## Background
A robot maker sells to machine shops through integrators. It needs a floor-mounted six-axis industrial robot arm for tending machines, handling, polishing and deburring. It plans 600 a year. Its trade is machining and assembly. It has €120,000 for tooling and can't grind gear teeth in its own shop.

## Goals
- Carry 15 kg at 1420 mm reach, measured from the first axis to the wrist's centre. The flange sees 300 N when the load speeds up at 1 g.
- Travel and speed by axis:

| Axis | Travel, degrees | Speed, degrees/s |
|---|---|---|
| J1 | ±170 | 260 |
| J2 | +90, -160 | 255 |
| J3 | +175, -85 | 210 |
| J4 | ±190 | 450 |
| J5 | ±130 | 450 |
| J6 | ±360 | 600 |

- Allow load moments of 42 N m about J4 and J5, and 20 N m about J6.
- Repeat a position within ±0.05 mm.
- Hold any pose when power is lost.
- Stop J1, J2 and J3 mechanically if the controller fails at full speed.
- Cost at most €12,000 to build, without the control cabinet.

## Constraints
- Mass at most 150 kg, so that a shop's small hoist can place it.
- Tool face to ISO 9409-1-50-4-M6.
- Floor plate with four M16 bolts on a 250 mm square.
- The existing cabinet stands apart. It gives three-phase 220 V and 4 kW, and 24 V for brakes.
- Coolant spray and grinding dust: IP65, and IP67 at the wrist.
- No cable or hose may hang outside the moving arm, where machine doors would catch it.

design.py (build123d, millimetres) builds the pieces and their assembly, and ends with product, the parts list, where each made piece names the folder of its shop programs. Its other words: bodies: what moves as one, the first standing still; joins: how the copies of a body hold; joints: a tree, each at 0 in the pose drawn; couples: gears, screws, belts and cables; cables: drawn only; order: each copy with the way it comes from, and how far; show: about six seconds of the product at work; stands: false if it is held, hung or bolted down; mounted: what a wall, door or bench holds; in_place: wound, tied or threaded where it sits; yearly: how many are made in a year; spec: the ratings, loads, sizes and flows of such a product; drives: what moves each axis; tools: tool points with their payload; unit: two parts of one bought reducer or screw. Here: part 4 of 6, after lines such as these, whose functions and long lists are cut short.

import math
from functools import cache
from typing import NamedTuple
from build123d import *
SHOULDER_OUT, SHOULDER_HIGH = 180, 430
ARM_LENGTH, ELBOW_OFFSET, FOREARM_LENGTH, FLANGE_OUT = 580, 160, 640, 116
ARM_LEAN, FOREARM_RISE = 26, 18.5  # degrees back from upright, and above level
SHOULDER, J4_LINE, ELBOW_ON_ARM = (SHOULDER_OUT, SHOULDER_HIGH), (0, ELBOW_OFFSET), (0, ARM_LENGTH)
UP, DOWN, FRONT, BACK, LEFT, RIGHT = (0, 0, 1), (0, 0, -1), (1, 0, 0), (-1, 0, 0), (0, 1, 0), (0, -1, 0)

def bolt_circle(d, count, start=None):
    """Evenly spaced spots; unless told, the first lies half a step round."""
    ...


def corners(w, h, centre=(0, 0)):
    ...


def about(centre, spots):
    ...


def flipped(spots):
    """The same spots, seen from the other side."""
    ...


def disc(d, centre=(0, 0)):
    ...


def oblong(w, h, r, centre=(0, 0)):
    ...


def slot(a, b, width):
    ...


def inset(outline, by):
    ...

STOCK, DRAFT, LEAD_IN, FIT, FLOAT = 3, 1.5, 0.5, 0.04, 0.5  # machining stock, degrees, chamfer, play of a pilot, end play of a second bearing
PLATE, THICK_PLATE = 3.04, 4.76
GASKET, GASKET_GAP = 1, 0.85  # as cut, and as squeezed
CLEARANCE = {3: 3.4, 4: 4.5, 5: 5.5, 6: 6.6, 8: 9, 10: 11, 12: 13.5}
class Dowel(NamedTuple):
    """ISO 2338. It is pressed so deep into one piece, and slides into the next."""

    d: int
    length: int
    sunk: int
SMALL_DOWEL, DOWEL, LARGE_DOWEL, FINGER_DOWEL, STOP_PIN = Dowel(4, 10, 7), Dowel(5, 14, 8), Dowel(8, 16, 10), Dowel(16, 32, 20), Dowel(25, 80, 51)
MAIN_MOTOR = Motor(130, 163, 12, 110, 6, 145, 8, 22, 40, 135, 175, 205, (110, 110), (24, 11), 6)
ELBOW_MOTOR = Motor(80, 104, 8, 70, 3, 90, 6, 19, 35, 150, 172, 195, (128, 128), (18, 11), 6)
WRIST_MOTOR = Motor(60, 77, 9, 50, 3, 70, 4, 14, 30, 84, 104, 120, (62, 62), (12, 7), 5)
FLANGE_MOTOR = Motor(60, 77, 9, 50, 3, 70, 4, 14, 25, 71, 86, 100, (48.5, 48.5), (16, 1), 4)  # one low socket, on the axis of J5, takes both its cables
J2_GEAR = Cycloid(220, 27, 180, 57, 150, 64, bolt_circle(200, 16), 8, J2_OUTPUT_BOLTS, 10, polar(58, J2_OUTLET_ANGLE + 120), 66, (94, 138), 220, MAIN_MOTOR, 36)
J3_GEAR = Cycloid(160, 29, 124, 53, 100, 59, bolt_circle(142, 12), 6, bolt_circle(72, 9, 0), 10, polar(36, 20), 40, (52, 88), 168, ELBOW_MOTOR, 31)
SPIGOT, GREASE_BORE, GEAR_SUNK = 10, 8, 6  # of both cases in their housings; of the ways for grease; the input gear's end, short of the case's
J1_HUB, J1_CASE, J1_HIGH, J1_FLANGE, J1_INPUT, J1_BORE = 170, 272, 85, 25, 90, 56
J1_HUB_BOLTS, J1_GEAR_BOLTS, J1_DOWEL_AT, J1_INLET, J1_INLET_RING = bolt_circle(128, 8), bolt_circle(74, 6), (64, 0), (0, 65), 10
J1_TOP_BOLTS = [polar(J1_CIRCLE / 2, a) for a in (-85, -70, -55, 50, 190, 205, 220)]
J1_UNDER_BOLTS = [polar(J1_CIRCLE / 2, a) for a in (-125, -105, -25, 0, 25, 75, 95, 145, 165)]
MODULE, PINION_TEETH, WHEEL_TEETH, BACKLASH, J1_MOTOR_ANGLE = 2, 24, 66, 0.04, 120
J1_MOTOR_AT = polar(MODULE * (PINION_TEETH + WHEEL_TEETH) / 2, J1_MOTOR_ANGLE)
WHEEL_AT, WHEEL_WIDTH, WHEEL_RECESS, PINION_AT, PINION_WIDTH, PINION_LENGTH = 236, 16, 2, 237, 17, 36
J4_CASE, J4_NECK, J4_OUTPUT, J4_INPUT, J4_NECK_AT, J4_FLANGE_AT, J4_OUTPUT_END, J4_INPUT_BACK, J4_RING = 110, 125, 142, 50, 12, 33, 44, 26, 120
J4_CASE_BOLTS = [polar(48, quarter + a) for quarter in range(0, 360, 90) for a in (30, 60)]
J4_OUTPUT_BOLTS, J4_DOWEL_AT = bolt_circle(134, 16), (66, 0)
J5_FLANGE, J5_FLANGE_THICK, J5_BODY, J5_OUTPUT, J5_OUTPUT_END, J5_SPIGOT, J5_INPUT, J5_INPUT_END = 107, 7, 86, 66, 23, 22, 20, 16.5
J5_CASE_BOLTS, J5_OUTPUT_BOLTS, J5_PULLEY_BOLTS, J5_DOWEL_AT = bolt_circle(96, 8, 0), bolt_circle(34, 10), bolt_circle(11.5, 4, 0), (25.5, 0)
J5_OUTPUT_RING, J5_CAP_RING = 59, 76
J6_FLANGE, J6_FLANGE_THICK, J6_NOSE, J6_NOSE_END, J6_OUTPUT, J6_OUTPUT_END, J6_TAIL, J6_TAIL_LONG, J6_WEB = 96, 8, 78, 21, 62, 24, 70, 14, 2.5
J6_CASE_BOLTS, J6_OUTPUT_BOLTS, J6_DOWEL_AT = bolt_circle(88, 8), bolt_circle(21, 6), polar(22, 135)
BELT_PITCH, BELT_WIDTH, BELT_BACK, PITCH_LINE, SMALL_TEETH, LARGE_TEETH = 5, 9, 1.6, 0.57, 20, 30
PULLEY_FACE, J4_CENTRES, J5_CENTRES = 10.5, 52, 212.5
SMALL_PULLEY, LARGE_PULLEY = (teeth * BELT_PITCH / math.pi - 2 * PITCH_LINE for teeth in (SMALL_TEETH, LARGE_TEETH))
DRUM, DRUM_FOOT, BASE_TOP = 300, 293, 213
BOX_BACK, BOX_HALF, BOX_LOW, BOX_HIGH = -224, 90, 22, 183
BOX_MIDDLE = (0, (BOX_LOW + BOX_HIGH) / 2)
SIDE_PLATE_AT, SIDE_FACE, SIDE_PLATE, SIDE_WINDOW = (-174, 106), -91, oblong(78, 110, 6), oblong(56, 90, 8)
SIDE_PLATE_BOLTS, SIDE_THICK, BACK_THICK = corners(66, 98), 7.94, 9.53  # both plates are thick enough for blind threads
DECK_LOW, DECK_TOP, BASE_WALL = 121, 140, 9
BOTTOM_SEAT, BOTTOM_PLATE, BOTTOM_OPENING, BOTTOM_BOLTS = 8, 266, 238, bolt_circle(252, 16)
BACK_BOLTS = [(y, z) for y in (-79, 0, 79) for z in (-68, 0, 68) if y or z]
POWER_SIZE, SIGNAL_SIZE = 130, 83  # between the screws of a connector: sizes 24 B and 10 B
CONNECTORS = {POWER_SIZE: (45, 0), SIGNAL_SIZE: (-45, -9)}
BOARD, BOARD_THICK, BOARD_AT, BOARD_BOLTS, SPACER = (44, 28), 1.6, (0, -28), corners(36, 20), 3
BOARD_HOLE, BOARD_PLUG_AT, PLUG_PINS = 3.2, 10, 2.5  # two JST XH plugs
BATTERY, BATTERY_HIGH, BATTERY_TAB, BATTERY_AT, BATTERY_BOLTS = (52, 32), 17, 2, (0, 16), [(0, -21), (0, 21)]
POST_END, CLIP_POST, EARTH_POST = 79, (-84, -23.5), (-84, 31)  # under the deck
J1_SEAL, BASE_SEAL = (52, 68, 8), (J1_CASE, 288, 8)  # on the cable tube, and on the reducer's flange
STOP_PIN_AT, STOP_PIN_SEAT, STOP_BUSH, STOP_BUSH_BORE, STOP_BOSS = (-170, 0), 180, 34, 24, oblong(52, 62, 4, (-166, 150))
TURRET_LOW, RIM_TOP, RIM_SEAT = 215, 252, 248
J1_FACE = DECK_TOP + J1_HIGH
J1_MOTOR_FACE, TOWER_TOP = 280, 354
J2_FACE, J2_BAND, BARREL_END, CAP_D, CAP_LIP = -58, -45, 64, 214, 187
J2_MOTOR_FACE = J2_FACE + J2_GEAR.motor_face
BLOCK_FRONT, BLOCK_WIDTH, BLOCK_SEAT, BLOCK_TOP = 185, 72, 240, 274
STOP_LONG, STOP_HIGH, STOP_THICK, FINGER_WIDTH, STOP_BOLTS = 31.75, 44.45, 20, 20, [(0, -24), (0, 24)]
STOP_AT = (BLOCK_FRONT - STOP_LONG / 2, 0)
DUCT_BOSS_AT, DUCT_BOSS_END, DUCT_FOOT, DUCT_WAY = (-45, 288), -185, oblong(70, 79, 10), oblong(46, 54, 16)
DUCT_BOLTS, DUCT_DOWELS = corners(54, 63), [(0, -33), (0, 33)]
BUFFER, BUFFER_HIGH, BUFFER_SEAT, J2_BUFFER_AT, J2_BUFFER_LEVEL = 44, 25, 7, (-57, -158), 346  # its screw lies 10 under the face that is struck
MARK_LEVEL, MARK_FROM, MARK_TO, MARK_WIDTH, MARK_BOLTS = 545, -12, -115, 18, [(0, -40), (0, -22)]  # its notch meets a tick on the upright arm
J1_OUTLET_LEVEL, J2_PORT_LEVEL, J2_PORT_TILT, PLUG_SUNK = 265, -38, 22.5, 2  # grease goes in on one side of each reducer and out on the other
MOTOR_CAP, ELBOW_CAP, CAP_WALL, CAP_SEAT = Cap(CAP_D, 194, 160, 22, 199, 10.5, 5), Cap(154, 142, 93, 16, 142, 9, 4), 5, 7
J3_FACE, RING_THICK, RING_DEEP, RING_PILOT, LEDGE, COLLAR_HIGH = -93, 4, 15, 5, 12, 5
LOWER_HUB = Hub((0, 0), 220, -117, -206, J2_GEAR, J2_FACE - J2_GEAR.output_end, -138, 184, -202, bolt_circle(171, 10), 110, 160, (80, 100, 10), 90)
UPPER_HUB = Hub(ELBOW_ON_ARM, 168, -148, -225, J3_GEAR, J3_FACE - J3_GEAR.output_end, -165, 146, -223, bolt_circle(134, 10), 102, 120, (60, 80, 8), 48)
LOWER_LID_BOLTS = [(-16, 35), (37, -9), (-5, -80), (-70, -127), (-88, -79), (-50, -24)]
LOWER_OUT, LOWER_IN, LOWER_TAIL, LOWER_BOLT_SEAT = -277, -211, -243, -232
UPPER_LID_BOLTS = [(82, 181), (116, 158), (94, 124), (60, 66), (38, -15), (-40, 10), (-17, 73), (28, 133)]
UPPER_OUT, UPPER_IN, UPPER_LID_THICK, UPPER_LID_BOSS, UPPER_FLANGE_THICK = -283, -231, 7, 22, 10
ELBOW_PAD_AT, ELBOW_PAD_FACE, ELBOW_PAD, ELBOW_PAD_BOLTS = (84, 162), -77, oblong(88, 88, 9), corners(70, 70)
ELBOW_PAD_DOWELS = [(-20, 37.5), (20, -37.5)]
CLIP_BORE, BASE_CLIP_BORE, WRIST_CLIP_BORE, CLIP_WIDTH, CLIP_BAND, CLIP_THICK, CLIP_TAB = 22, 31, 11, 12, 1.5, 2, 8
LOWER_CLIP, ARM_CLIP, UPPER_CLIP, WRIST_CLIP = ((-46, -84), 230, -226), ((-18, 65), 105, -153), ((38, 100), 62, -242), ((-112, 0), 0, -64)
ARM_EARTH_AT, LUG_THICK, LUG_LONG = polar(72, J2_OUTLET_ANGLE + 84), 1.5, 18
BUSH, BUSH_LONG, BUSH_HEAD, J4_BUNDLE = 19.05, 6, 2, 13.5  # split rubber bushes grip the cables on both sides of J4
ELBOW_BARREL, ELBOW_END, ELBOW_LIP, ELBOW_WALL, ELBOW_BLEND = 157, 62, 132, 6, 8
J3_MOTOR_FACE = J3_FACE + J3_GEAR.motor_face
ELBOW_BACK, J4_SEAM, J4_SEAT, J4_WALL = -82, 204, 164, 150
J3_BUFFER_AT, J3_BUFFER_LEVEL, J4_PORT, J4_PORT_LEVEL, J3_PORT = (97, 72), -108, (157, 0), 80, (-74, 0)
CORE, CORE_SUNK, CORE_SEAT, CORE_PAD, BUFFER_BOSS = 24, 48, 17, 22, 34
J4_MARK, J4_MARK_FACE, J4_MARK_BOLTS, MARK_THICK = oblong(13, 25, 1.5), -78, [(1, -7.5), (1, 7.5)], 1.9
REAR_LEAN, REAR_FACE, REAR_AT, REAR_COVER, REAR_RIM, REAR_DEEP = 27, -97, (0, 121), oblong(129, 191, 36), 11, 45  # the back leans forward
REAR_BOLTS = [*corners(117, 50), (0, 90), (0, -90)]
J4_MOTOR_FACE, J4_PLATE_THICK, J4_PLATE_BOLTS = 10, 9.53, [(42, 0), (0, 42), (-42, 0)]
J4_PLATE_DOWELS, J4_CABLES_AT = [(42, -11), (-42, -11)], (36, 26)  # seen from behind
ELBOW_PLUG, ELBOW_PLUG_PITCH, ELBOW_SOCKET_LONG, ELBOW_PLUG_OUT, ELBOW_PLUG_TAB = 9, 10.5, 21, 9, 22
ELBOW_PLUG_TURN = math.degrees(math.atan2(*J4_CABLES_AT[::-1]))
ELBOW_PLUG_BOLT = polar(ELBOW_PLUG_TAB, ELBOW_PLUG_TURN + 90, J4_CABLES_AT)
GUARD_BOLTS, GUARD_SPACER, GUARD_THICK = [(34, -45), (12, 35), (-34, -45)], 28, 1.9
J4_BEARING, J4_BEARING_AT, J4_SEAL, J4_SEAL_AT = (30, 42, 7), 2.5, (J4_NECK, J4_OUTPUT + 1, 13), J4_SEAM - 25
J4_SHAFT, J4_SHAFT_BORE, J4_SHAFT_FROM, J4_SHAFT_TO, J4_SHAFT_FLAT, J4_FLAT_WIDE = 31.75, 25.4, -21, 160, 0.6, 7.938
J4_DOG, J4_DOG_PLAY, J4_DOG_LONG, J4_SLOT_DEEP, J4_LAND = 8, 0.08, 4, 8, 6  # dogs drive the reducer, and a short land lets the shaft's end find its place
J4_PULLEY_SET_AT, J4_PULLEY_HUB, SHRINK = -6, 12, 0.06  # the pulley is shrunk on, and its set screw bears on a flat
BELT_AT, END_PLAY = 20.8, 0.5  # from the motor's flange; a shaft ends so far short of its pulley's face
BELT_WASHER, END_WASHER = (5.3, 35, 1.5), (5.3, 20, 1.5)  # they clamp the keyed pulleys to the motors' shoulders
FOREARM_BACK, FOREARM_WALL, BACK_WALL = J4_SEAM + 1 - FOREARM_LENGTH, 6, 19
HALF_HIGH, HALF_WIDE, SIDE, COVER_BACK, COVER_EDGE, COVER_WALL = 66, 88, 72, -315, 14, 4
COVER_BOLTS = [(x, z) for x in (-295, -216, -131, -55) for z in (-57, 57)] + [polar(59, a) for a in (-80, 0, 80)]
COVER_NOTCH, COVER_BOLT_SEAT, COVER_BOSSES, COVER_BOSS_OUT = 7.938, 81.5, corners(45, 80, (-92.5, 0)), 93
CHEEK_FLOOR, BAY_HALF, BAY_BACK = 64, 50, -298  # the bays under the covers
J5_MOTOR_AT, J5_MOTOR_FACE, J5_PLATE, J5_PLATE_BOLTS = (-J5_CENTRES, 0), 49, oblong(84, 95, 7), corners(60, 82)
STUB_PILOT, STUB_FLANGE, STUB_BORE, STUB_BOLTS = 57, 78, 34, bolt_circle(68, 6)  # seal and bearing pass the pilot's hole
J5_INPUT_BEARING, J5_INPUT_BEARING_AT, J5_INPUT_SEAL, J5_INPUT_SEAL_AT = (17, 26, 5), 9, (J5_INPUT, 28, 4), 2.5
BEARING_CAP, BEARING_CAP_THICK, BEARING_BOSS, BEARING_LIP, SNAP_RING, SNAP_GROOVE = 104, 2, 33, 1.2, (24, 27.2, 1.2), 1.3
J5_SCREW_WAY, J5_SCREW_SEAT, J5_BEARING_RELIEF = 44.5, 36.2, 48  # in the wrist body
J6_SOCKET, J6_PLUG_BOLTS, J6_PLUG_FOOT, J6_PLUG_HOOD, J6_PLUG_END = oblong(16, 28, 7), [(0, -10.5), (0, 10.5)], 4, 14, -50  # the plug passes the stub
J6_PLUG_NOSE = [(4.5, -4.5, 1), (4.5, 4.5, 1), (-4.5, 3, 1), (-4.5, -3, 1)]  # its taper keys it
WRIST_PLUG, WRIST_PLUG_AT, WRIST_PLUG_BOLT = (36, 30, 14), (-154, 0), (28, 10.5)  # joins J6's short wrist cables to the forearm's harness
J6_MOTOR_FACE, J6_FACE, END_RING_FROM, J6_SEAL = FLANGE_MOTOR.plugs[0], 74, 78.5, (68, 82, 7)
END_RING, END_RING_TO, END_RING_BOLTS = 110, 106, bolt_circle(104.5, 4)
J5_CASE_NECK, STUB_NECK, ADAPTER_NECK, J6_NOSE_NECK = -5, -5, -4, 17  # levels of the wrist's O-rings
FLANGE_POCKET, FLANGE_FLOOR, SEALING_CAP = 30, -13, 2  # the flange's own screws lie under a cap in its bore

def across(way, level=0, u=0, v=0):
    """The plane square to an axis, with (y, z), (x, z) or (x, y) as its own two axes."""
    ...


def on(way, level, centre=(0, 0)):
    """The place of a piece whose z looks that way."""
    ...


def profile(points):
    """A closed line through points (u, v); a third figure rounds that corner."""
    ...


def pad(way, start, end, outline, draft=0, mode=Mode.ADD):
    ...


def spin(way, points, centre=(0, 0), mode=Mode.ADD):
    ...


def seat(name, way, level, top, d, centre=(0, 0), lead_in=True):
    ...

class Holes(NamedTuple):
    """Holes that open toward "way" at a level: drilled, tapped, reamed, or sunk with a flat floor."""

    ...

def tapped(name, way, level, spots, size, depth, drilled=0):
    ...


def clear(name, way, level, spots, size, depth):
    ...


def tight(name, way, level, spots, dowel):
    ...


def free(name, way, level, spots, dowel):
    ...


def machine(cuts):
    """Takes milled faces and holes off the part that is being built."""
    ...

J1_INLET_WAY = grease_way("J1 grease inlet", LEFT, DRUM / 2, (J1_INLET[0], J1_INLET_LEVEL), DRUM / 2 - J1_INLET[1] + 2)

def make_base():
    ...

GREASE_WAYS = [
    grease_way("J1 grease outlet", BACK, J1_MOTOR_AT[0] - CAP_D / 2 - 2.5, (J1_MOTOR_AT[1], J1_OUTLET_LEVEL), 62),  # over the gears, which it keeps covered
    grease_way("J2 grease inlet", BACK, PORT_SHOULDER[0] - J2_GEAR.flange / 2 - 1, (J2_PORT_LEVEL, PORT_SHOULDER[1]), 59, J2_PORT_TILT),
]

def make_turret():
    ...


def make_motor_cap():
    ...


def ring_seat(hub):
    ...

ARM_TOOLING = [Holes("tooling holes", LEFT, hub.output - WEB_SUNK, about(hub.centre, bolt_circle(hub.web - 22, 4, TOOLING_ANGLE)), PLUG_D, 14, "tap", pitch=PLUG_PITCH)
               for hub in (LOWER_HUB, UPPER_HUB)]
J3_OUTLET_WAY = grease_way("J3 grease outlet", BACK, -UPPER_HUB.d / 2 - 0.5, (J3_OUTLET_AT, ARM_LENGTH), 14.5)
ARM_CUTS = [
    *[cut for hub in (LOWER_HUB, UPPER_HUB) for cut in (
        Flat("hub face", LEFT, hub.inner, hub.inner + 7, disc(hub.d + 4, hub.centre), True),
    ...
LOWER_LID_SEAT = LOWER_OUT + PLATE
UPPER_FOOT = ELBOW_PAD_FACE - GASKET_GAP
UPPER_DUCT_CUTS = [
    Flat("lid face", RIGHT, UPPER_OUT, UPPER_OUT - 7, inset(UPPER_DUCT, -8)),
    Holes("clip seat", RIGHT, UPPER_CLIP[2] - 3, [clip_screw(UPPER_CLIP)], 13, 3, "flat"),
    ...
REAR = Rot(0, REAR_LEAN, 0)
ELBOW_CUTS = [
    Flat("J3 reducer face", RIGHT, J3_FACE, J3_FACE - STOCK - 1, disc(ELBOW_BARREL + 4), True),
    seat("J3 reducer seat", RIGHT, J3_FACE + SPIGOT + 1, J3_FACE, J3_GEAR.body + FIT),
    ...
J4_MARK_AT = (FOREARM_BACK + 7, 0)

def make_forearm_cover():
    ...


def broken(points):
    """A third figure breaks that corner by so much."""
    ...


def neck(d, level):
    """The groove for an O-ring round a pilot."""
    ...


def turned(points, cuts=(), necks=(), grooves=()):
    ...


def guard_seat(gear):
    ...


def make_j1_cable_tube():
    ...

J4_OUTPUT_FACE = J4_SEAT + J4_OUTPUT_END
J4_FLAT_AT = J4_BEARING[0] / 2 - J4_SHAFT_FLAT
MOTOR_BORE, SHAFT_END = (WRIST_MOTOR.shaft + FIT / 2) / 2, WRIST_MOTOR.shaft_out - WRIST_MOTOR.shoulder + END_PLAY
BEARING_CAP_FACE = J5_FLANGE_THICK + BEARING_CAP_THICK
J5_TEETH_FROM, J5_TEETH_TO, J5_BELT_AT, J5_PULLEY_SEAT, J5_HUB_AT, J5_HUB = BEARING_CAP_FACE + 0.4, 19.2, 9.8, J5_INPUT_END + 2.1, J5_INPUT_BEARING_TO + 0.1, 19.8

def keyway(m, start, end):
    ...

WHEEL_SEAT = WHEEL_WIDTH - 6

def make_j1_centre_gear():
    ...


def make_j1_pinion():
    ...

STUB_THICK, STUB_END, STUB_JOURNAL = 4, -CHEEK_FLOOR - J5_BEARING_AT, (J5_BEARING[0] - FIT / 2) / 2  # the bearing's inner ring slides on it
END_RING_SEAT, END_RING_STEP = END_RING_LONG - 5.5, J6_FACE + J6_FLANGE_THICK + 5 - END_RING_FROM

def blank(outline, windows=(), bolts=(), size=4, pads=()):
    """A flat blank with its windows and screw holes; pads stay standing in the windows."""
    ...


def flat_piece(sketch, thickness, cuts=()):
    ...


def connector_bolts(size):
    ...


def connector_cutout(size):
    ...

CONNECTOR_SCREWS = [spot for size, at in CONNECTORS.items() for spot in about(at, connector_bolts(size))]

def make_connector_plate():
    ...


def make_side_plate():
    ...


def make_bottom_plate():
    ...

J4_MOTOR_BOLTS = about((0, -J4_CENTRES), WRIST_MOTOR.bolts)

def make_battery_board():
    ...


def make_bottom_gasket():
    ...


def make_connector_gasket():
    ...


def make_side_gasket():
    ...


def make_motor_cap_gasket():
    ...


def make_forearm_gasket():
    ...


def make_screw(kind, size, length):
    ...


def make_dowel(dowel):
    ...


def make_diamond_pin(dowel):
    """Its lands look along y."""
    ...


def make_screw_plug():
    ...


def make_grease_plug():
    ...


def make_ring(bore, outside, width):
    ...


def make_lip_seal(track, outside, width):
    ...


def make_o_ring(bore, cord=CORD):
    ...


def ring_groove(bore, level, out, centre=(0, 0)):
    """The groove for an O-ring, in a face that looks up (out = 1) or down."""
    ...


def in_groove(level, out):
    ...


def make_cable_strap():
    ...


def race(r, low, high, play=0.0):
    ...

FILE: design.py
def make_cycloid_case(g):
    bore = g.output / 2 + 0.05
    with BuildPart() as case:
        spin(UP, broken([(bore, -g.nose_end), (g.body / 2, -g.nose_end, 1), (g.body / 2, -g.flange_thick), (g.flange / 2, -g.flange_thick, LEAD_IN), (g.flange / 2, 0, LEAD_IN),
                         (g.body / 2, 0), (g.body / 2, SPIGOT, 1), (bore, SPIGOT), *race(g.output / 2, 8 - g.nose_end, 0, 0.05)[::-1]]))
        machine([Holes("screws", UP, 0, g.case_bolts, CLEARANCE[g.case_size], g.flange_thick, "flat")])
        ring_groove(g.body + 2, 0, 1)
    return case.part


def cycloid_holes(g):
    return [tapped("output", DOWN, -g.output_end, flipped(g.output_bolts), g.output_size, 2.4 * g.output_size), tight("dowel", DOWN, -g.output_end, flipped([g.dowel]), LARGE_DOWEL),
            Holes("crank bores", DOWN, -g.output_end, bolt_circle(g.cranks, 3), GREASE_BORE, g.output_end + SPIGOT, "flat")]


def make_cycloid_output(g):
    r, eye = g.output / 2, g.motor.shaft / 2 + 1.05
    with BuildPart() as output:
        spin(UP, broken([(eye, -g.output_end), (r, -g.output_end, 1), *race(r, 8 - g.nose_end, 0), (r, SPIGOT - 2), (eye + 7, SPIGOT - 2), (eye + 7, -9.1), (eye, -9.1)]))
        machine(cycloid_holes(g))
        for bore in g.rings:
            ring_groove(bore, -g.output_end, -1)
    return output.part


def gear_end(g):
    return GEAR_SUNK - g.nose_end


def make_cycloid_input(g):
    """A draw bolt through its middle pulls it against the shoulder of the motor's shaft."""
    r, top, eye = g.motor.shaft / 2, g.motor_face - g.motor.shoulder, CLEARANCE[g.motor.end_screw] / 2
    with BuildPart() as gear:
        spin(UP, broken([(eye, gear_end(g)), (r + 1, gear_end(g)), (r + 1, -9), (r + 7, -9), (r + 7, top), (r + 0.01, top, LEAD_IN), (r + 0.01, -5), (eye, -5)]))
        keyway(g.motor, -5, top)
    return gear.part


J1_HUB_HOLES = [tapped("base", DOWN, 0, J1_HUB_BOLTS, 12, 20), free("dowel", DOWN, 0, [J1_DOWEL_AT], LARGE_DOWEL), Holes("grease way", DOWN, 0, [J1_INLET], GREASE_BORE, J1_HIGH, "flat")]
J1_CASE_HOLES = [tapped("turret", UP, J1_HIGH, J1_TOP_BOLTS, 8, 22, 22), Holes("turret", UP, J1_HIGH, J1_UNDER_BOLTS, CLEARANCE[8], J1_FLANGE, "flat")]
J1_INPUT_TOP = WHEEL_AT + WHEEL_RECESS - DECK_TOP
J1_INPUT_HOLES = [tapped("centre gear", UP, J1_INPUT_TOP, J1_GEAR_BOLTS, 6, 11, 11)]


def make_j1_reducer_hub():
    with BuildPart() as hub:
        spin(UP, broken([(30, 0), (J1_HUB / 2, 0, 1), (J1_HUB / 2, 12), (77, 12), *race(77, 22, J1_HIGH - 12), (77, J1_HIGH - 1), (36.05, J1_HIGH - 1), *race(36, 40, 50, 0.05)[::-1], (36.05, 29.9), (30, 29.9)]))
        machine(J1_HUB_HOLES)
        ring_groove(150, 0, -1)
        ring_groove(64, 0, -1)
        ring_groove(J1_INLET_RING, 0, -1, J1_INLET)
    return hub.part


def make_j1_reducer_case():
    with BuildPart() as case:
        spin(UP, broken([(77.05, 13), (105, 13, 2), (105, J1_HIGH - J1_FLANGE), (J1_CASE / 2 - 1.5, J1_HIGH - J1_FLANGE), (J1_CASE / 2, J1_HIGH - J1_FLANGE + 4),
                         (J1_CASE / 2, J1_HIGH, 1), (77.05, J1_HIGH), *race(77, 22, J1_HIGH - 12, 0.05)[::-1]]))
        machine(J1_CASE_HOLES)
        ring_groove(238, J1_HIGH, 1)
    return case.part


def make_j1_reducer_input():
    return turned([(J1_BORE / 2, 30), (36, 30), *race(36, 40, 50), (36, J1_HIGH + 1), (J1_INPUT / 2, J1_HIGH + 1), (J1_INPUT / 2, J1_INPUT_TOP, LEAD_IN), (J1_BORE / 2, J1_INPUT_TOP)], J1_INPUT_HOLES)


J4_CASE_HOLES = [tapped("elbow", DOWN, 0, J4_CASE_BOLTS, 5, 14)]
J4_RACE = (52, 20, 31)


def make_j4_reducer_case():
    eye, front = J4_INPUT / 2 + 0.05, J4_FLANGE_AT + 1
    return turned([(eye, 0), (J4_CASE / 2, 0, 1), (J4_CASE / 2, J4_NECK_AT - 0.5), (J4_RACE[0], J4_NECK_AT - 0.5), *race(*J4_RACE), (J4_RACE[0], front), (eye, front)], J4_CASE_HOLES)


def make_j4_reducer_output():
    r, neck_r, bore, eye, back = J4_OUTPUT / 2, J4_NECK / 2, J4_RACE[0] + 0.05, J4_INPUT / 2 + 0.05, J4_FLANGE_AT + 1.5
    with BuildPart() as output:
        spin(UP, broken([(bore, J4_NECK_AT), (neck_r - 1.5, J4_NECK_AT), (neck_r, J4_NECK_AT + 3.5), (neck_r, J4_FLANGE_AT), (r, J4_FLANGE_AT, 0.3), (r, J4_OUTPUT_END, LEAD_IN),
                         (J4_SHAFT_BORE / 2, J4_OUTPUT_END), (J4_SHAFT_BORE / 2, 38.1), (eye, 38.1), (eye, back), (bore, back), *race(*J4_RACE, 0.05)[::-1]]))
        machine([clear("screws", DOWN, J4_FLANGE_AT, J4_OUTPUT_BOLTS, 4, J4_OUTPUT_END), free("dowel", UP, J4_OUTPUT_END, [J4_DOWEL_AT], DOWEL)])
        ring_groove(J4_RING, J4_OUTPUT_END, 1)
    return output.part


def make_j4_reducer_input():
    r, floor, dog = (J4_BEARING[0] + FIT) / 2, J4_SHAFT_TO - J4_SEAT + 1, (J4_DOG - J4_DOG_PLAY) / 2
    tip = floor - 1 - J4_DOG_LONG
    with BuildPart() as hub:
        spin(UP, broken([(r, -J4_INPUT_BACK, LEAD_IN), (J4_INPUT / 2, -J4_INPUT_BACK, 1), (J4_INPUT / 2, 38), (0, 38), (0, floor), (r, floor)]))
        extrude(Plane.XZ * profile([(-dog, floor), (-dog, tip), (-0.5, tip - 3.4), (0.5, tip - 3.4), (dog, tip), (dog, floor)]), r + 1, both=True)  # two pointed dogs
        pad(UP, -J4_INPUT_BACK, 38, disc(J4_SHAFT_BORE), mode=Mode.SUBTRACT)
    return hub.part


J5_INPUT_HOLES = [tapped("pulley", UP, J5_INPUT_END, J5_PULLEY_BOLTS, 3, 7.5)]
J5_OUTPUT_HOLES = [tapped("wrist", DOWN, -J5_OUTPUT_END, J5_OUTPUT_BOLTS, 5, 9.5, 10.5), tight("dowel", DOWN, -J5_OUTPUT_END, [J5_DOWEL_AT], SMALL_DOWEL)]


def make_j5_reducer_case():
    r = J5_OUTPUT / 2
    with BuildPart() as case:
        spin(UP, broken([(r + 0.05, 4 - J5_OUTPUT_END), (J5_BODY / 2, 4 - J5_OUTPUT_END, 1), (J5_BODY / 2, 0), (J5_FLANGE / 2, 0), (J5_FLANGE / 2, J5_FLANGE_THICK), (r + 0.05, J5_FLANGE_THICK),
                         *race(r, -16, -8, 0.05)[::-1]]))
        machine([Holes("screws", DOWN, 0, J5_CASE_BOLTS, CLEARANCE[4], J5_FLANGE_THICK, "flat")])
        neck(J5_BODY, J5_CASE_NECK)
        ring_groove(J5_CAP_RING, J5_FLANGE_THICK, 1)
    return case.part


def make_j5_reducer_output():
    r, top = J5_OUTPUT / 2, J5_INPUT_SEAL_AT - 0.5
    with BuildPart() as output:
        spin(UP, broken([(0, -J5_OUTPUT_END - 4), (J5_SPIGOT / 2, -J5_OUTPUT_END - 4, LEAD_IN), (J5_SPIGOT / 2, -J5_OUTPUT_END), (r, -J5_OUTPUT_END, LEAD_IN), *race(r, -16, -8),
                         (r, top), (r - 1.95, top), (r - 1.95, -11), (0, -11)]))
        machine(J5_OUTPUT_HOLES)
        ring_groove(J5_OUTPUT_RING, -J5_OUTPUT_END, -1)
    return output.part


def make_j5_reducer_input():
    cam, top, journal = J5_OUTPUT / 2 - 2, J5_INPUT_SEAL_AT - 0.7, J5_INPUT_BEARING[0] / 2 + 0.005
    return turned([(0, top - 6.5), (cam, top - 6.5), (cam, top), (J5_INPUT / 2, top), (J5_INPUT / 2, J5_INPUT_BEARING_AT, LEAD_IN), (journal, J5_INPUT_BEARING_AT),
                   (journal, J5_INPUT_END, 0.3), (0, J5_INPUT_END)], J5_INPUT_HOLES)


def make_snap_ring():
    with BuildPart() as ring:
        add(make_ring(*SNAP_RING))
        pad(UP, 0, SNAP_RING[2], oblong(6, 6, 0, (SNAP_RING[0] / 2, 0)), mode=Mode.SUBTRACT)
    return ring.part


J6_OUTPUT_HOLES = [tapped("tool flange", UP, J6_OUTPUT_END, J6_OUTPUT_BOLTS, 5, 8.9, 8.9), tight("dowel", UP, J6_OUTPUT_END, [J6_DOWEL_AT], SMALL_DOWEL)]


def make_j6_reducer_case():
    r = J6_OUTPUT / 2
    with BuildPart() as case:
        spin(UP, broken([(27.05, 0.5), (27.05, -J6_TAIL_LONG), (J6_TAIL / 2, -J6_TAIL_LONG, LEAD_IN), (J6_TAIL / 2, 0), (J6_FLANGE / 2, 0, LEAD_IN), (J6_FLANGE / 2, J6_FLANGE_THICK),
                         (J6_NOSE / 2, J6_FLANGE_THICK), (J6_NOSE / 2, J6_NOSE_END, LEAD_IN), (35, J6_NOSE_END), (35, 16.5), (r + 0.05, 16.5), *race(r, 7, 14, 0.05)[::-1], (r + 0.05, 0.5)]))
        machine([Holes("screws", DOWN, 0, J6_CASE_BOLTS, CLEARANCE[4], J6_FLANGE_THICK, "flat")])
        ring_groove(78, 0, -1)
        neck(J6_NOSE, J6_NOSE_NECK)
    return case.part


def make_j6_reducer_output():
    r = J6_OUTPUT / 2
    return turned([(25.05, 1 - J6_TAIL_LONG), (27, 1 - J6_TAIL_LONG), (27, 1), (r, 1), *race(r, 7, 14), (r, J6_OUTPUT_END, LEAD_IN), (4.5, J6_OUTPUT_END), (4.5, 14), (25.05, 14)],
                  J6_OUTPUT_HOLES)


def make_j6_reducer_input():
    """An end screw in its web clamps it to the shoulder of the motor's shaft."""
    m = FLANGE_MOTOR
    r, back, floor = m.shaft / 2 + 0.01, J6_MOTOR_FACE + m.shoulder - J6_FACE, J6_MOTOR_FACE + m.shaft_out + END_PLAY - J6_FACE
    with BuildPart() as cam:
        spin(UP, broken([(r, back, LEAD_IN), (13, back), (13, 1 - J6_TAIL_LONG), (25, 1 - J6_TAIL_LONG), (25, 9 - J6_TAIL_LONG), (13, 9 - J6_TAIL_LONG), (13, J6_WEB),
                         (CLEARANCE[m.end_screw] / 2, J6_WEB), (CLEARANCE[m.end_screw] / 2, floor), (r, floor)]))
        keyway(m, back, floor)
    return cam.part


def make_belt(centres, motor_pulley):
    """The large pulley is at the origin and the motor's on -x. Its teeth are left off"""
    inner = [(0, 0, LARGE_PULLEY / 2), (-centres, 0, motor_pulley / 2)]
    return flat_piece(blank(inset(inner, -BELT_BACK), [inner]), BELT_WIDTH)


CONNECTOR_FLANGE, INSERT_DEEP = 3, 14


def make_connector(size):
    """A bulkhead housing with two locking levers, which are drawn from its screws."""
    lever = [(-15.5, 8), (9.5, 13, 4), (9.5, 33, 8), (-5.5, 46, 12), (-28.5, 46, 2), (-28.5, 38, 2), (-18.5, 38, 2), (-15.5, 26)]
    with BuildPart() as connector:
        pad(UP, 0, CONNECTOR_FLANGE, oblong(43, size + 10, 4))
        pad(UP, 0, 29, oblong(42, size - 10, 5))
        pad(UP, 29, 20, oblong(35, size - 19, 3), mode=Mode.SUBTRACT)
        pad(DOWN, 0, -INSERT_DEEP, inset(connector_cutout(size), 0.5))
        for end in (-1, 1):
            for side in (-1, 1):
                extrude(across(FRONT, side * 20.5) * profile([(end * (size / 2 + v), *rest) for v, *rest in lever]), 3, dir=(side, 0, 0))
            pad(FRONT, -21, 21, disc(5, (end * (size / 2 + 6.3), 27)))
        machine([Holes("screws", UP, CONNECTOR_FLANGE, connector_bolts(size), CLEARANCE[4], CONNECTOR_FLANGE, "flat")])
    return connector.part


def make_wrist_plug():
    """Plug and socket, latched together."""
    long, wide, high = WRIST_PLUG
    with BuildPart() as plug:
        pad(UP, 0, high, oblong(long, wide, 2))
        pad(UP, high, high + 2, oblong(16, 8, 1))
        pad(UP, 0, CLIP_THICK, slot((0, WRIST_PLUG_BOLT[1]), WRIST_PLUG_BOLT, 8.5))
        pad(UP, 0, CLIP_THICK, disc(CLEARANCE[4], WRIST_PLUG_BOLT), mode=Mode.SUBTRACT)
    return plug.part


def make_elbow_plug():
    """Four sockets in one holder, with their plugs latched in."""
    with BuildPart() as plug:
        pad(UP, -ELBOW_SOCKET_LONG, CLIP_THICK, oblong(2 * ELBOW_PLUG_PITCH + 1, 2 * ELBOW_PLUG_PITCH + 1, 3))
        for at in corners(ELBOW_PLUG_PITCH, ELBOW_PLUG_PITCH):
            pad(UP, 0, ELBOW_PLUG_OUT, oblong(ELBOW_PLUG, ELBOW_PLUG, 2, at))
        pad(UP, 0, CLIP_THICK, slot((0, 0), (0, ELBOW_PLUG_TAB), 9))
        pad(UP, 0, CLIP_THICK, disc(CLEARANCE[4], (0, ELBOW_PLUG_TAB)), mode=Mode.SUBTRACT)
    return plug.part


J6_SOCKET_FACE = FLANGE_MOTOR.frame / 2 + FLANGE_MOTOR.plug[1]


def make_j6_plug():
    """Its hood clamps both cables, and two screws lock it to the motor."""
    with BuildPart() as plug:
        pad(UP, 0, J6_PLUG_FOOT, J6_SOCKET)
        pad(UP, 0, -J6_PLUG_END - J6_SOCKET_FACE, disc(J6_PLUG_HOOD))
        pad(DOWN, 0, -4, J6_PLUG_NOSE)
        machine([Holes("screws", UP, J6_PLUG_FOOT, J6_PLUG_BOLTS, CLEARANCE[3], J6_PLUG_FOOT, "flat")])
    return plug.part


def make_earth_lug():
    with BuildPart() as lug:
        pad(UP, 0, LUG_THICK, [(0, 0, 4.5), (0, 12, 2.5)])
        pad(LEFT, LUG_LONG / 2, LUG_LONG, disc(5, (0, 2.6)))
        pad(UP, 0, LUG_THICK, disc(4.3), mode=Mode.SUBTRACT)
    return lug.part


def make_battery():
    with BuildPart() as pack:
        pad(UP, 0, BATTERY_TAB, slot(*BATTERY_BOLTS, 8))
        pad(UP, 0, BATTERY_HIGH, oblong(*BATTERY, 4))
        for bolt in BATTERY_BOLTS:
            pad(UP, 0, BATTERY_TAB, disc(CLEARANCE[3], bolt), mode=Mode.SUBTRACT)
    return pack.part


def make_buffer():
    return turned([(CLEARANCE[8] / 2, 0), (BUFFER / 2, 0), (BUFFER / 2, BUFFER_HIGH, 1), (7, BUFFER_HIGH), (7, BUFFER_SEAT), (CLEARANCE[8] / 2, BUFFER_SEAT)])


def make_side_buffer():
    return turned([(CLEARANCE[8] / 2, -CORE_SUNK), (CORE / 2, -CORE_SUNK, LEAD_IN), (CORE / 2, 0), (BUFFER / 2, 0), (BUFFER / 2, BUFFER_HIGH, 1), (7, BUFFER_HIGH), (7, CORE_SEAT),
                   (CLEARANCE[8] / 2, CORE_SEAT)])


def make_cable_bush(bundle):
    return turned([(bundle / 2, -BUSH_HEAD), (BUSH / 2 + 2, -BUSH_HEAD), (BUSH / 2 + 2, 0), (BUSH / 2, 0), (BUSH / 2, BUSH_LONG, LEAD_IN), (bundle / 2, BUSH_LONG)])


def make_sealing_cap():
    return turned([(0, -SEALING_CAP), (FLANGE_POCKET / 2, -SEALING_CAP, LEAD_IN), (FLANGE_POCKET / 2, 0), (0, 0)])


def clip_high(bore=CLIP_BORE):
    return bore / 2 + CLIP_BAND + 0.2


def clip_hole(bore=CLIP_BORE):
    return 0, -bore / 2 - CLIP_TAB


def make_cable_clip(bore):
    """A P-clip that closes on its bundle; band and lining are one ring"""
    with BuildPart() as clip:
        pad(FRONT, -CLIP_WIDTH / 2, CLIP_WIDTH / 2, disc(bore + 2 * CLIP_BAND, (0, clip_high(bore))))
        pad(UP, 0, CLIP_THICK, slot(clip_hole(bore), (0, -6), CLIP_WIDTH - 1))
        pad(FRONT, -CLIP_WIDTH, CLIP_WIDTH, disc(bore, (0, clip_high(bore))), mode=Mode.SUBTRACT)
        pad(UP, 0, CLIP_THICK, disc(CLEARANCE[4], clip_hole(bore)), mode=Mode.SUBTRACT)
    return clip.part


# ================================================================ places
GROUND = Rot(0, 0, -90)  # the robot reaches toward -y, and its left is +x
ARM = GROUND * Pos(SHOULDER_OUT, 0, SHOULDER_HIGH) * Rot(0, -ARM_LEAN, 0)
ELBOW = ARM * Pos(0, 0, ARM_LENGTH) * Rot(0, ARM_LEAN - FOREARM_RISE, 0)
WRIST = ELBOW * Pos(FOREARM_LENGTH, 0, ELBOW_OFFSET)

BACK_PLATE_AT = GROUND * on(FRONT, BOX_BACK - GASKET_GAP - BACK_THICK, BOX_MIDDLE)
CONNECTORS_AT = [GROUND * on(BACK, BOX_BACK - GASKET_GAP - BACK_THICK, spot) for spot in about(BOX_MIDDLE, CONNECTORS.values())]
J1_GEAR_AT = GROUND * on(UP, DECK_TOP)
J2_GEAR_AT, J3_GEAR_AT = GROUND * on(LEFT, J2_FACE, SHOULDER), ELBOW * on(LEFT, J3_FACE)
J2_OUTPUT_AT, J3_OUTPUT_AT = ARM * on(LEFT, J2_FACE), ARM * on(LEFT, J3_FACE, ELBOW_ON_ARM)
J4_AXIS = ELBOW * on(FRONT, 0, J4_LINE)
J4_GEAR_AT, J5_GEAR_AT, J6_GEAR_AT = J4_AXIS * Pos(0, 0, J4_SEAT), WRIST * on(LEFT, CHEEK_FLOOR), WRIST * on(FRONT, J6_FACE)
J4_PLATE_AT, J4_PULLEY_AT = ELBOW * on(BACK, J4_MOTOR_FACE, J4_LINE), ELBOW * on(BACK, J4_BEARING_AT, J4_LINE)
HALF_TURN = Rot(0, 0, 180)
MOTOR_AT = {1: GROUND * on(DOWN, J1_MOTOR_FACE, J1_MOTOR_AT) * Rot(0, 0, 180 - J1_MOTOR_ANGLE),
            2: GROUND * on(RIGHT, J2_MOTOR_FACE, SHOULDER) * HALF_TURN,
            3: ELBOW * on(RIGHT, J3_MOTOR_FACE),
            4: J4_PLATE_AT * Pos(0, -J4_CENTRES, 0),
            5: WRIST * on(LEFT, J5_MOTOR_FACE, J5_MOTOR_AT) * HALF_TURN,
            6: WRIST * on(FRONT, J6_MOTOR_FACE) * HALF_TURN}
MOTOR_OF = {1: MAIN_MOTOR, 2: MAIN_MOTOR, 3: ELBOW_MOTOR, 4: WRIST_MOTOR, 5: WRIST_MOTOR, 6: FLANGE_MOTOR}
PINION_TURN = 180 / PINION_TEETH  # a gap faces the wheel's tooth
BELT_GUARD_AT = J4_PLATE_AT * Pos(0, 0, J4_PLATE_THICK + GUARD_SPACER)
CAPS_AT = [GROUND * on(UP, TOWER_TOP, J1_MOTOR_AT) * Rot(0, 0, J1_MOTOR_ANGLE), GROUND * on(LEFT, BARREL_END, SHOULDER)]
ELBOW_CAP_AT, REAR_COVER_AT = ELBOW * on(LEFT, ELBOW_END), ELBOW * REAR * on(BACK, REAR_FACE, REAR_AT)
COVERS_AT = [WRIST * on(way, way[1] * SIDE) for way in (RIGHT, LEFT)]
RINGS_AT = [ARM * on(RIGHT, ring_seat(hub), hub.centre) for hub in (LOWER_HUB, UPPER_HUB)]
GUARDS_AT = [GROUND * on(RIGHT, J2_FACE - J2_GEAR.flange_thick, SHOULDER), ELBOW * on(RIGHT, J3_FACE - J3_GEAR.flange_thick)]
BOTTOM_AT, SIDE_AT = GROUND * on(DOWN, BOTTOM_SEAT), GROUND * on(RIGHT, SIDE_FACE, SIDE_PLATE_AT)
LOWER_DUCT_AT = GROUND * Pos(SHOULDER_OUT, 0, SHOULDER_HIGH)
LOWER_LID_AT, UPPER_LID_AT = LOWER_DUCT_AT * on(RIGHT, LOWER_LID_SEAT), ELBOW * on(RIGHT, UPPER_OUT)
BUFFERS_AT = [GROUND * on(UP, J2_BUFFER_LEVEL, J2_BUFFER_AT), ELBOW * on(RIGHT, J3_BUFFER_LEVEL, J3_BUFFER_AT)]
CLIPS_AT = [frame * on(RIGHT, level, centre) * Rot(0, 0, angle) for frame, (centre, angle, level) in ((LOWER_DUCT_AT, LOWER_CLIP), (ARM, ARM_CLIP), (ELBOW, UPPER_CLIP))]
PLUGS_AT = [frame * Rot(0, cut.tilt, 0) * on(cut.way, cut.level, cut.spots[0])
            for frame, cuts in ((ARM, ARM_CUTS), (ELBOW, ELBOW_CUTS + UPPER_DUCT_CUTS)) for cut in cuts if cut.name.endswith(" port")]
GREASE_PLUGS_AT = [frame * Rot(0, cut.tilt, 0) * on(cut.way, cut.level, cut.spots[0]) * Pos(0, 0, -PLUG_SUNK)
                   for frame, cuts in ((GROUND, [*GREASE_WAYS, J1_INLET_WAY]), (ARM, [J3_OUTLET_WAY])) for cut in cuts]
TOOLING_PLUGS_AT = [ARM * on(cut.way, cut.level, spot) for cut in ARM_TOOLING for spot in cut.spots]
BASE_CLIP_AT, WRIST_CLIP_AT = GROUND * on(DOWN, POST_END, (CLIP_POST[0], 0)) * HALF_TURN, WRIST * on(RIGHT, WRIST_CLIP[2], WRIST_CLIP[0])

WRIST_PLUG_PLACE, J4_MARK_PLACE = WRIST * on(RIGHT, WRIST_CLIP[2], WRIST_PLUG_AT), WRIST * on(RIGHT, J4_MARK_FACE, J4_MARK_AT)
BUSHES_AT = [BELT_GUARD_AT * Pos(J4_CABLES_AT), J4_AXIS * on(DOWN, J4_OUTPUT_FACE + BACK_WALL - 2)]
LUGS_AT = [GROUND * on(DOWN, POST_END, EARTH_POST) * Rot(0, 0, 90), ARM * on(RIGHT, ARM_CLIP[2], ARM_EARTH_AT) * Rot(0, 0, 146)]
ELBOW_PLUG_PLACE = J4_PLATE_AT * Pos(*J4_CABLES_AT, J4_PLATE_THICK) * Rot(0, 0, ELBOW_PLUG_TURN)
J6_PLUG_PLACE = MOTOR_AT[6] * on(FRONT, J6_SOCKET_FACE, (0, -J6_MOTOR_FACE))
OVER_GASKET = Pos(0, 0, GASKET_GAP)
INNER_AT = SIDE_AT * OVER_GASKET * on(DOWN, 0)


class Screws(NamedTuple):
    """Screws whose heads bear at a level of a piece's frame, and are driven from "way"."""

    body: str
    frame: Location
    level: float
    spots: list
    size: int
    length: int
    kind: str = "ISO4762"
    way: tuple = UP

    @property
    def piece(self):
        return {"ISO4762": "Cap screw", "ISO7380": "Button screw", "ISO4026": "Set screw", "washer": "Washer screw"}[self.kind] + f" M{self.size}x{self.length}"


class Pins(NamedTuple):
    """Dowels that are pressed into a face of a piece."""

    body: str
    holder: str
    frame: Location
    level: float
    spots: list
    dowel: Dowel
    way: tuple = UP
    pilot: tuple = ()  # the middle of the pilot, if it is a diamond pin

    @property
    def length(self):
        return self.dowel.length

    @property
    def piece(self):
        return f"{'Diamond' if self.pilot else 'Dowel'} pin {self.dowel.d}x{self.length}"

    def placed(self, spot):
        seat = on(self.way, self.level, spot) * Pos(0, 0, -self.dowel.sunk)
        if not self.pilot:
            return self.frame * seat * make_dowel(self.dowel)
        x, y, _ = (seat.inverse() * on(self.way, self.level, self.pilot)).position
        return self.frame * seat * Rot(0, 0, math.degrees(math.atan2(y, x))) * make_diamond_pin(self.dowel)


# The zinc on grade 12.9 screws is zinc flake to ISO 10683, as electroplating would embrittle them.
# Washer screws are drawn up to 65 kN (M12), 48 (M10), 24 (M8), 13 (M6), 9 (M5) and 5.5 (M4), which is 175 MPa at most on their seats.
COVERED = GASKET_GAP + PLATE
SCREWS = {
    "J1 hub": Screws("base", GROUND, DECK_LOW, J1_HUB_BOLTS, 12, 40, "washer", DOWN),
    "bottom plate": Screws("base", BOTTOM_AT, COVERED, BOTTOM_BOLTS, 5, 10, "ISO7380"),
    "connector plate": Screws("base", BACK_PLATE_AT, 0, BACK_BOLTS, 5, 16, "ISO7380", DOWN),
    "side plate": Screws("base", SIDE_AT, GASKET_GAP + SIDE_THICK, SIDE_PLATE_BOLTS, 4, 14, "ISO7380"),
    "connectors": Screws("base", BACK_PLATE_AT, -CONNECTOR_FLANGE, CONNECTOR_SCREWS, 4, 8, way=DOWN),
    "base clip": Screws("base", BASE_CLIP_AT, CLIP_THICK, [clip_hole(BASE_CLIP_BORE)], 4, 8),
    "base earth": Screws("base", LUGS_AT[0], LUG_THICK, [(0, 0)], 4, 8),
    "board": Screws("base", INNER_AT, SPACER + BOARD_THICK, about(BOARD_AT, BOARD_BOLTS), 3, 8, "ISO7380"),
    "battery": Screws("base", INNER_AT, BATTERY_TAB, about(BATTERY_AT, BATTERY_BOLTS), 3, 6, "ISO7380"),
    "centre gear": Screws("J1 input", GROUND, WHEEL_AT + WHEEL_SEAT, J1_GEAR_BOLTS, 6, 16),
    "pinion": Screws("J1 rotor", GROUND, PINION_AT - 3, [J1_MOTOR_AT], 6, 16, way=DOWN),
    "J1 case top": Screws("turret", GROUND, RIM_SEAT, J1_TOP_BOLTS, 8, 45, "washer"),
    "J1 case under": Screws("turret", GROUND, J1_FACE - J1_FLANGE, J1_UNDER_BOLTS, 8, 40, way=DOWN),
    "stop": Screws("turret", GROUND, BLOCK_SEAT - STOP_THICK, about(STOP_AT, STOP_BOLTS), 10, 45, way=DOWN),
    "J1 motor": Screws("turret", MOTOR_AT[1], -MAIN_MOTOR.flange, MAIN_MOTOR.bolts, 8, 25, way=DOWN),
    "J2 motor": Screws("turret", MOTOR_AT[2], -MAIN_MOTOR.flange, MAIN_MOTOR.bolts, 8, 25, way=DOWN),
    "J2 case": Screws("turret", GUARDS_AT[0], guard_seat(J2_GEAR), J2_GEAR.case_bolts, 8, 60, "washer"),
    "J2 input": Screws("J2 rotor", J2_GEAR_AT, gear_end(J2_GEAR), [(0, 0)], MAIN_MOTOR.end_screw, 60, way=DOWN),
    "J1 cap": Screws("turret", CAPS_AT[0], GASKET_GAP + CAP_SEAT, MOTOR_CAP.bolts, 5, 16),
    "J2 cap": Screws("turret", CAPS_AT[1], GASKET_GAP + CAP_SEAT, MOTOR_CAP.bolts, 5, 16),
    "J2 buffer": Screws("turret", BUFFERS_AT[0], BUFFER_SEAT, [(0, 0)], 8, 20),
    "zero mark": Screws("turret", GROUND, MARK_LEVEL + PLATE, about((SHOULDER_OUT, 0), MARK_BOLTS), 4, 10),
    "lower duct": Screws("turret", GROUND, LOWER_BOLT_SEAT, about(DUCT_BOSS_AT, DUCT_BOLTS), 5, 60, way=RIGHT),
    "lower lid": Screws("turret", LOWER_LID_AT, PLATE, LOWER_LID_BOLTS, 4, 10, "ISO7380"),
    "lower clip": Screws("turret", CLIPS_AT[0], CLIP_THICK, [clip_hole()], 4, 8),
    "J2 output": Screws("upper arm", ARM, LOWER_HUB.bolt_seat, J2_GEAR.output_bolts, 10, 40, "washer", RIGHT),
    "J3 output": Screws("upper arm", ARM, UPPER_HUB.bolt_seat, about(ELBOW_ON_ARM, J3_GEAR.output_bolts), 10, 35, "washer", RIGHT),
    "lower ring": Screws("upper arm", RINGS_AT[0], GASKET_GAP + RING_THICK, LOWER_HUB.ring_bolts, 4, 10, "ISO7380"),
    "upper ring": Screws("upper arm", RINGS_AT[1], GASKET_GAP + RING_THICK, UPPER_HUB.ring_bolts, 4, 10, "ISO7380"),
    "arm clip": Screws("upper arm", CLIPS_AT[1], CLIP_THICK, [clip_hole()], 4, 8),
    "arm earth": Screws("upper arm", LUGS_AT[1], LUG_THICK, [(0, 0)], 4, 8),
    "J3 case": Screws("elbow", GUARDS_AT[1], guard_seat(J3_GEAR), J3_GEAR.case_bolts, 6, 55, "washer"),
    "J3 input": Screws("J3 rotor", J3_GEAR_AT, gear_end(J3_GEAR), [(0, 0)], ELBOW_MOTOR.end_screw, 55, way=DOWN),
    "J3 motor": Screws("elbow", MOTOR_AT[3], -ELBOW_MOTOR.flange, ELBOW_MOTOR.bolts, 6, 20, way=DOWN),
    "elbow cap": Screws("elbow", ELBOW_CAP_AT, GASKET_GAP + CAP_SEAT, ELBOW_CAP.bolts, 4, 14),
    "J3 buffer": Screws("elbow", BUFFERS_AT[1], CORE_SEAT, [(0, 0)], 8, 80),
    "J4 case": Screws("elbow", J4_AXIS, J4_WALL, J4_CASE_BOLTS, 5, 25, "washer", DOWN),
    "J4 motor": Screws("elbow", J4_PLATE_AT, J4_PLATE_THICK, J4_MOTOR_BOLTS, 4, 18, "washer"),
    "J4 plate": Screws("elbow", J4_PLATE_AT, J4_PLATE_THICK, J4_PLATE_BOLTS, 5, 20),
    "elbow plug": Screws("elbow", J4_PLATE_AT, J4_PLATE_THICK + CLIP_THICK, [ELBOW_PLUG_BOLT], 4, 10),
    "belt guard": Screws("elbow", BELT_GUARD_AT, GUARD_THICK, GUARD_BOLTS, 4, 40),
    "rear cover": Screws("elbow", REAR_COVER_AT, GASKET_GAP + CAP_SEAT, REAR_BOLTS, 4, 14),
    "upper duct": Screws("elbow", ELBOW, UPPER_FOOT - UPPER_FLANGE_THICK, about(ELBOW_PAD_AT, ELBOW_PAD_BOLTS), 5, 20, way=RIGHT),
    "upper lid": Screws("elbow", UPPER_LID_AT, GASKET_GAP + UPPER_LID_THICK, UPPER_LID_BOLTS, 4, 14, "ISO7380"),
    "upper clip": Screws("elbow", CLIPS_AT[2], CLIP_THICK, [clip_hole()], 4, 8),
    "J4 pulley": Screws("J4 input", J4_AXIS, J4_FLAT_AT + 10, [(0, J4_PULLEY_SET_AT)], 4, 10, "ISO4026", LEFT),
    **{f"J{k} motor pulley": Screws(f"J{k} rotor", MOTOR_AT[k], WRIST_MOTOR.shoulder + SHAFT_END + END_WASHER[2], [(0, 0)], WRIST_MOTOR.end_screw, 10, "ISO7380") for k in (4, 5)},
    "J4 output": Screws("forearm", J4_GEAR_AT, J4_FLANGE_AT, J4_OUTPUT_BOLTS, 4, 20, way=DOWN),
    "J4 mark": Screws("forearm", J4_MARK_PLACE, MARK_THICK, J4_MARK_BOLTS, 3, 6, "ISO7380"),
    "J5 case": Screws("forearm", J5_GEAR_AT, BEARING_CAP_FACE, J5_CASE_BOLTS, 4, 16),
    "stub": Screws("forearm", WRIST, -CHEEK_FLOOR - STUB_THICK, STUB_BOLTS, 4, 10, "ISO7380", RIGHT),
    "wrist clip": Screws("forearm", WRIST_CLIP_AT, CLIP_THICK, [clip_hole(WRIST_CLIP_BORE)], 4, 8),
    "wrist plug": Screws("forearm", WRIST_PLUG_PLACE, CLIP_THICK, [WRIST_PLUG_BOLT], 4, 8),
    "J5 motor": Screws("forearm", MOTOR_AT[5], THICK_PLATE, WRIST_MOTOR.bolts, 4, 12),
    "J5 plate": Screws("forearm", MOTOR_AT[5], THICK_PLATE, J5_PLATE_BOLTS, 5, 16),
    "right cover": Screws("forearm", COVERS_AT[0], COVER_BOLT_SEAT - SIDE, COVER_BOLTS, 4, 16),
    "left cover": Screws("forearm", COVERS_AT[1], COVER_BOLT_SEAT - SIDE, COVER_BOLTS, 4, 16),
    "J5 pulley": Screws("J5 input", J5_GEAR_AT, J5_PULLEY_SEAT, J5_PULLEY_BOLTS, 3, 8, "ISO7380"),
    "J5 output": Screws("wrist", WRIST, J5_SCREW_SEAT, J5_OUTPUT_BOLTS, 5, 14, "washer", RIGHT),
    "J6 motor": Screws("wrist", MOTOR_AT[6], -FLANGE_MOTOR.flange, FLANGE_MOTOR.bolts, 4, 14, way=DOWN),
    "J6 plug": Screws("wrist", J6_PLUG_PLACE, J6_PLUG_FOOT, J6_PLUG_BOLTS, 3, 10),
    "J6 case": Screws("wrist", J6_GEAR_AT, J6_FLANGE_THICK, J6_CASE_BOLTS, 4, 25),
    "end ring": Screws("wrist", WRIST, END_RING_FROM + END_RING_SEAT, END_RING_BOLTS, 3, 30, way=FRONT),
    "J6 input": Screws("J6 rotor", J6_GEAR_AT, J6_WEB, [(0, 0)], FLANGE_MOTOR.end_screw, 10),
    "J6 output": Screws("flange", WRIST, FLANGE_OUT + FLANGE_FLOOR, J6_OUTPUT_BOLTS, 5, 12, way=FRONT),
}
PINS = {
    "stop pin": Pins("base", "Base", GROUND, STOP_PIN_SEAT, [STOP_PIN_AT], STOP_PIN),
    "J1 dowel": Pins("base", "Base", GROUND, DECK_TOP, [J1_DOWEL_AT], LARGE_DOWEL, UP, (0, 0)),
    "stop dowel": Pins("turret", "Turret", GROUND, BLOCK_SEAT, [STOP_AT], FINGER_DOWEL, DOWN),
    "lower duct dowels": Pins("turret", "Turret", GROUND, DUCT_BOSS_END, about(DUCT_BOSS_AT, DUCT_DOWELS), DOWEL, RIGHT),
    "J2 dowel": Pins("upper arm", "J2 reducer output", ARM, LOWER_HUB.output, [J2_GEAR.dowel], LARGE_DOWEL, RIGHT, LOWER_HUB.centre),
    "J3 dowel": Pins("upper arm", "J3 reducer output", ARM, UPPER_HUB.output, about(ELBOW_ON_ARM, [J3_GEAR.dowel]), LARGE_DOWEL, RIGHT, UPPER_HUB.centre),
    "upper duct dowels": Pins("elbow", "Elbow housing", ELBOW, ELBOW_PAD_FACE, about(ELBOW_PAD_AT, ELBOW_PAD_DOWELS), DOWEL, RIGHT),
    "J4 plate dowels": Pins("elbow", "Elbow housing", J4_PLATE_AT, 0, J4_PLATE_DOWELS, DOWEL),
    "J4 dowel": Pins("forearm", "Forearm", J4_GEAR_AT, J4_OUTPUT_END, [J4_DOWEL_AT], DOWEL, DOWN, (0, 0)),
    "J5 dowel": Pins("wrist", "J5 reducer output", J5_GEAR_AT, -J5_OUTPUT_END, [J5_DOWEL_AT], SMALL_DOWEL, DOWN, (0, 0)),
    "J6 dowel": Pins("flange", "J6 reducer output", J6_GEAR_AT, J6_OUTPUT_END, [J6_DOWEL_AT], SMALL_DOWEL, UP, (0, 0)),
}
FASTENERS = {**SCREWS, **PINS}


def screws(piece):
    return [s.frame * on(s.way, s.level, spot) * make_screw(s.kind, s.size, s.length) for s in SCREWS.values() if s.piece == piece for spot in s.spots]


def pins(piece):
    return [p.placed(spot) for p in PINS.values() if p.piece == piece for spot in p.spots]


if __name__ == "__main__":
    motor_cap, cap_gasket, cover, cover_gasket = make_motor_cap(), make_motor_cap_gasket(), make_forearm_cover(), make_forearm_gasket()
    clip, plug, grease_plug, spacer = make_cable_clip(CLIP_BORE), make_screw_plug(), make_grease_plug(), make_ring(BOARD_HOLE, 6, SPACER)
    main_o_ring, strap, bush, guard_spacer = make_o_ring(MAIN_MOTOR.ring), make_cable_strap(), make_cable_bush(J4_BUNDLE), make_ring(4.3, 8, GUARD_SPACER)
    assembly = Compound(children=[
        GROUND * make_base(),  # Base-1
        BOTTOM_AT * make_bottom_gasket(),  # Bottom gasket-1
        BOTTOM_AT * OVER_GASKET * make_bottom_plate(),  # Bottom plate-1
        SIDE_AT * make_side_gasket(),  # Side gasket-1
        SIDE_AT * OVER_GASKET * make_side_plate(),  # Side plate-1
        GROUND * on(BACK, BOX_BACK, BOX_MIDDLE) * make_connector_gasket(),  # Connector gasket-1
        BACK_PLATE_AT * make_connector_plate(),  # Connector plate-1
        CONNECTORS_AT[0] * make_connector(POWER_SIZE),  # Power connector-1
        CONNECTORS_AT[1] * make_connector(SIGNAL_SIZE),  # Signal connector-1
        *[place * make_earth_lug() for place in LUGS_AT],  # Earth lug
        BASE_CLIP_AT * make_cable_clip(BASE_CLIP_BORE),  # Base clip-1
        *[INNER_AT * Pos(spot) * spacer for spot in about(BOARD_AT, BOARD_BOLTS)],  # Spacer
        INNER_AT * Pos(*BOARD_AT, SPACER) * make_battery_board(),  # Battery board-1
        INNER_AT * Pos(BATTERY_AT) * make_battery(),  # Battery pack-1
        GROUND * on(DOWN, BASE_TOP) * make_lip_seal(*BASE_SEAL),  # Base seal-1
        GROUND * on(UP, STOP_PIN_SEAT, STOP_PIN_AT) * make_ring(STOP_BUSH_BORE, STOP_BUSH, STOP_PIN.length - STOP_PIN.sunk),  # Stop bush-1
        J1_GEAR_AT * make_j1_cable_tube(),  # J1 cable tube-1
        J1_GEAR_AT * make_j1_reducer_hub(),  # J1 reducer hub-1
        J1_GEAR_AT * make_j1_reducer_case(),  # J1 reducer case-1
        J1_GEAR_AT * make_j1_reducer_input(),  # J1 reducer input-1
        J1_GEAR_AT * in_groove(0, -1) * make_o_ring(150),  # J1 hub O-ring-1
        J1_GEAR_AT * in_groove(0, -1) * make_o_ring(64),  # J1 bore O-ring-1
        J1_GEAR_AT * Pos(J1_INLET) * in_groove(0, -1) * make_o_ring(J1_INLET_RING),  # J1 inlet O-ring-1
        J1_GEAR_AT * in_groove(J1_HIGH, 1) * make_o_ring(238),  # J1 case O-ring-1
        GROUND * on(UP, WHEEL_AT) * make_j1_centre_gear(),  # J1 centre gear-1
        GROUND * on(UP, PINION_AT, J1_MOTOR_AT) * Rot(0, 0, J1_MOTOR_ANGLE + 180 + PINION_TURN) * make_j1_pinion(),  # J1 pinion-1
        GROUND * on(DOWN, PINION_AT, J1_MOTOR_AT) * make_ring(6.6, 30, 3),  # Pinion washer-1
        GROUND * make_turret(),  # Turret-1
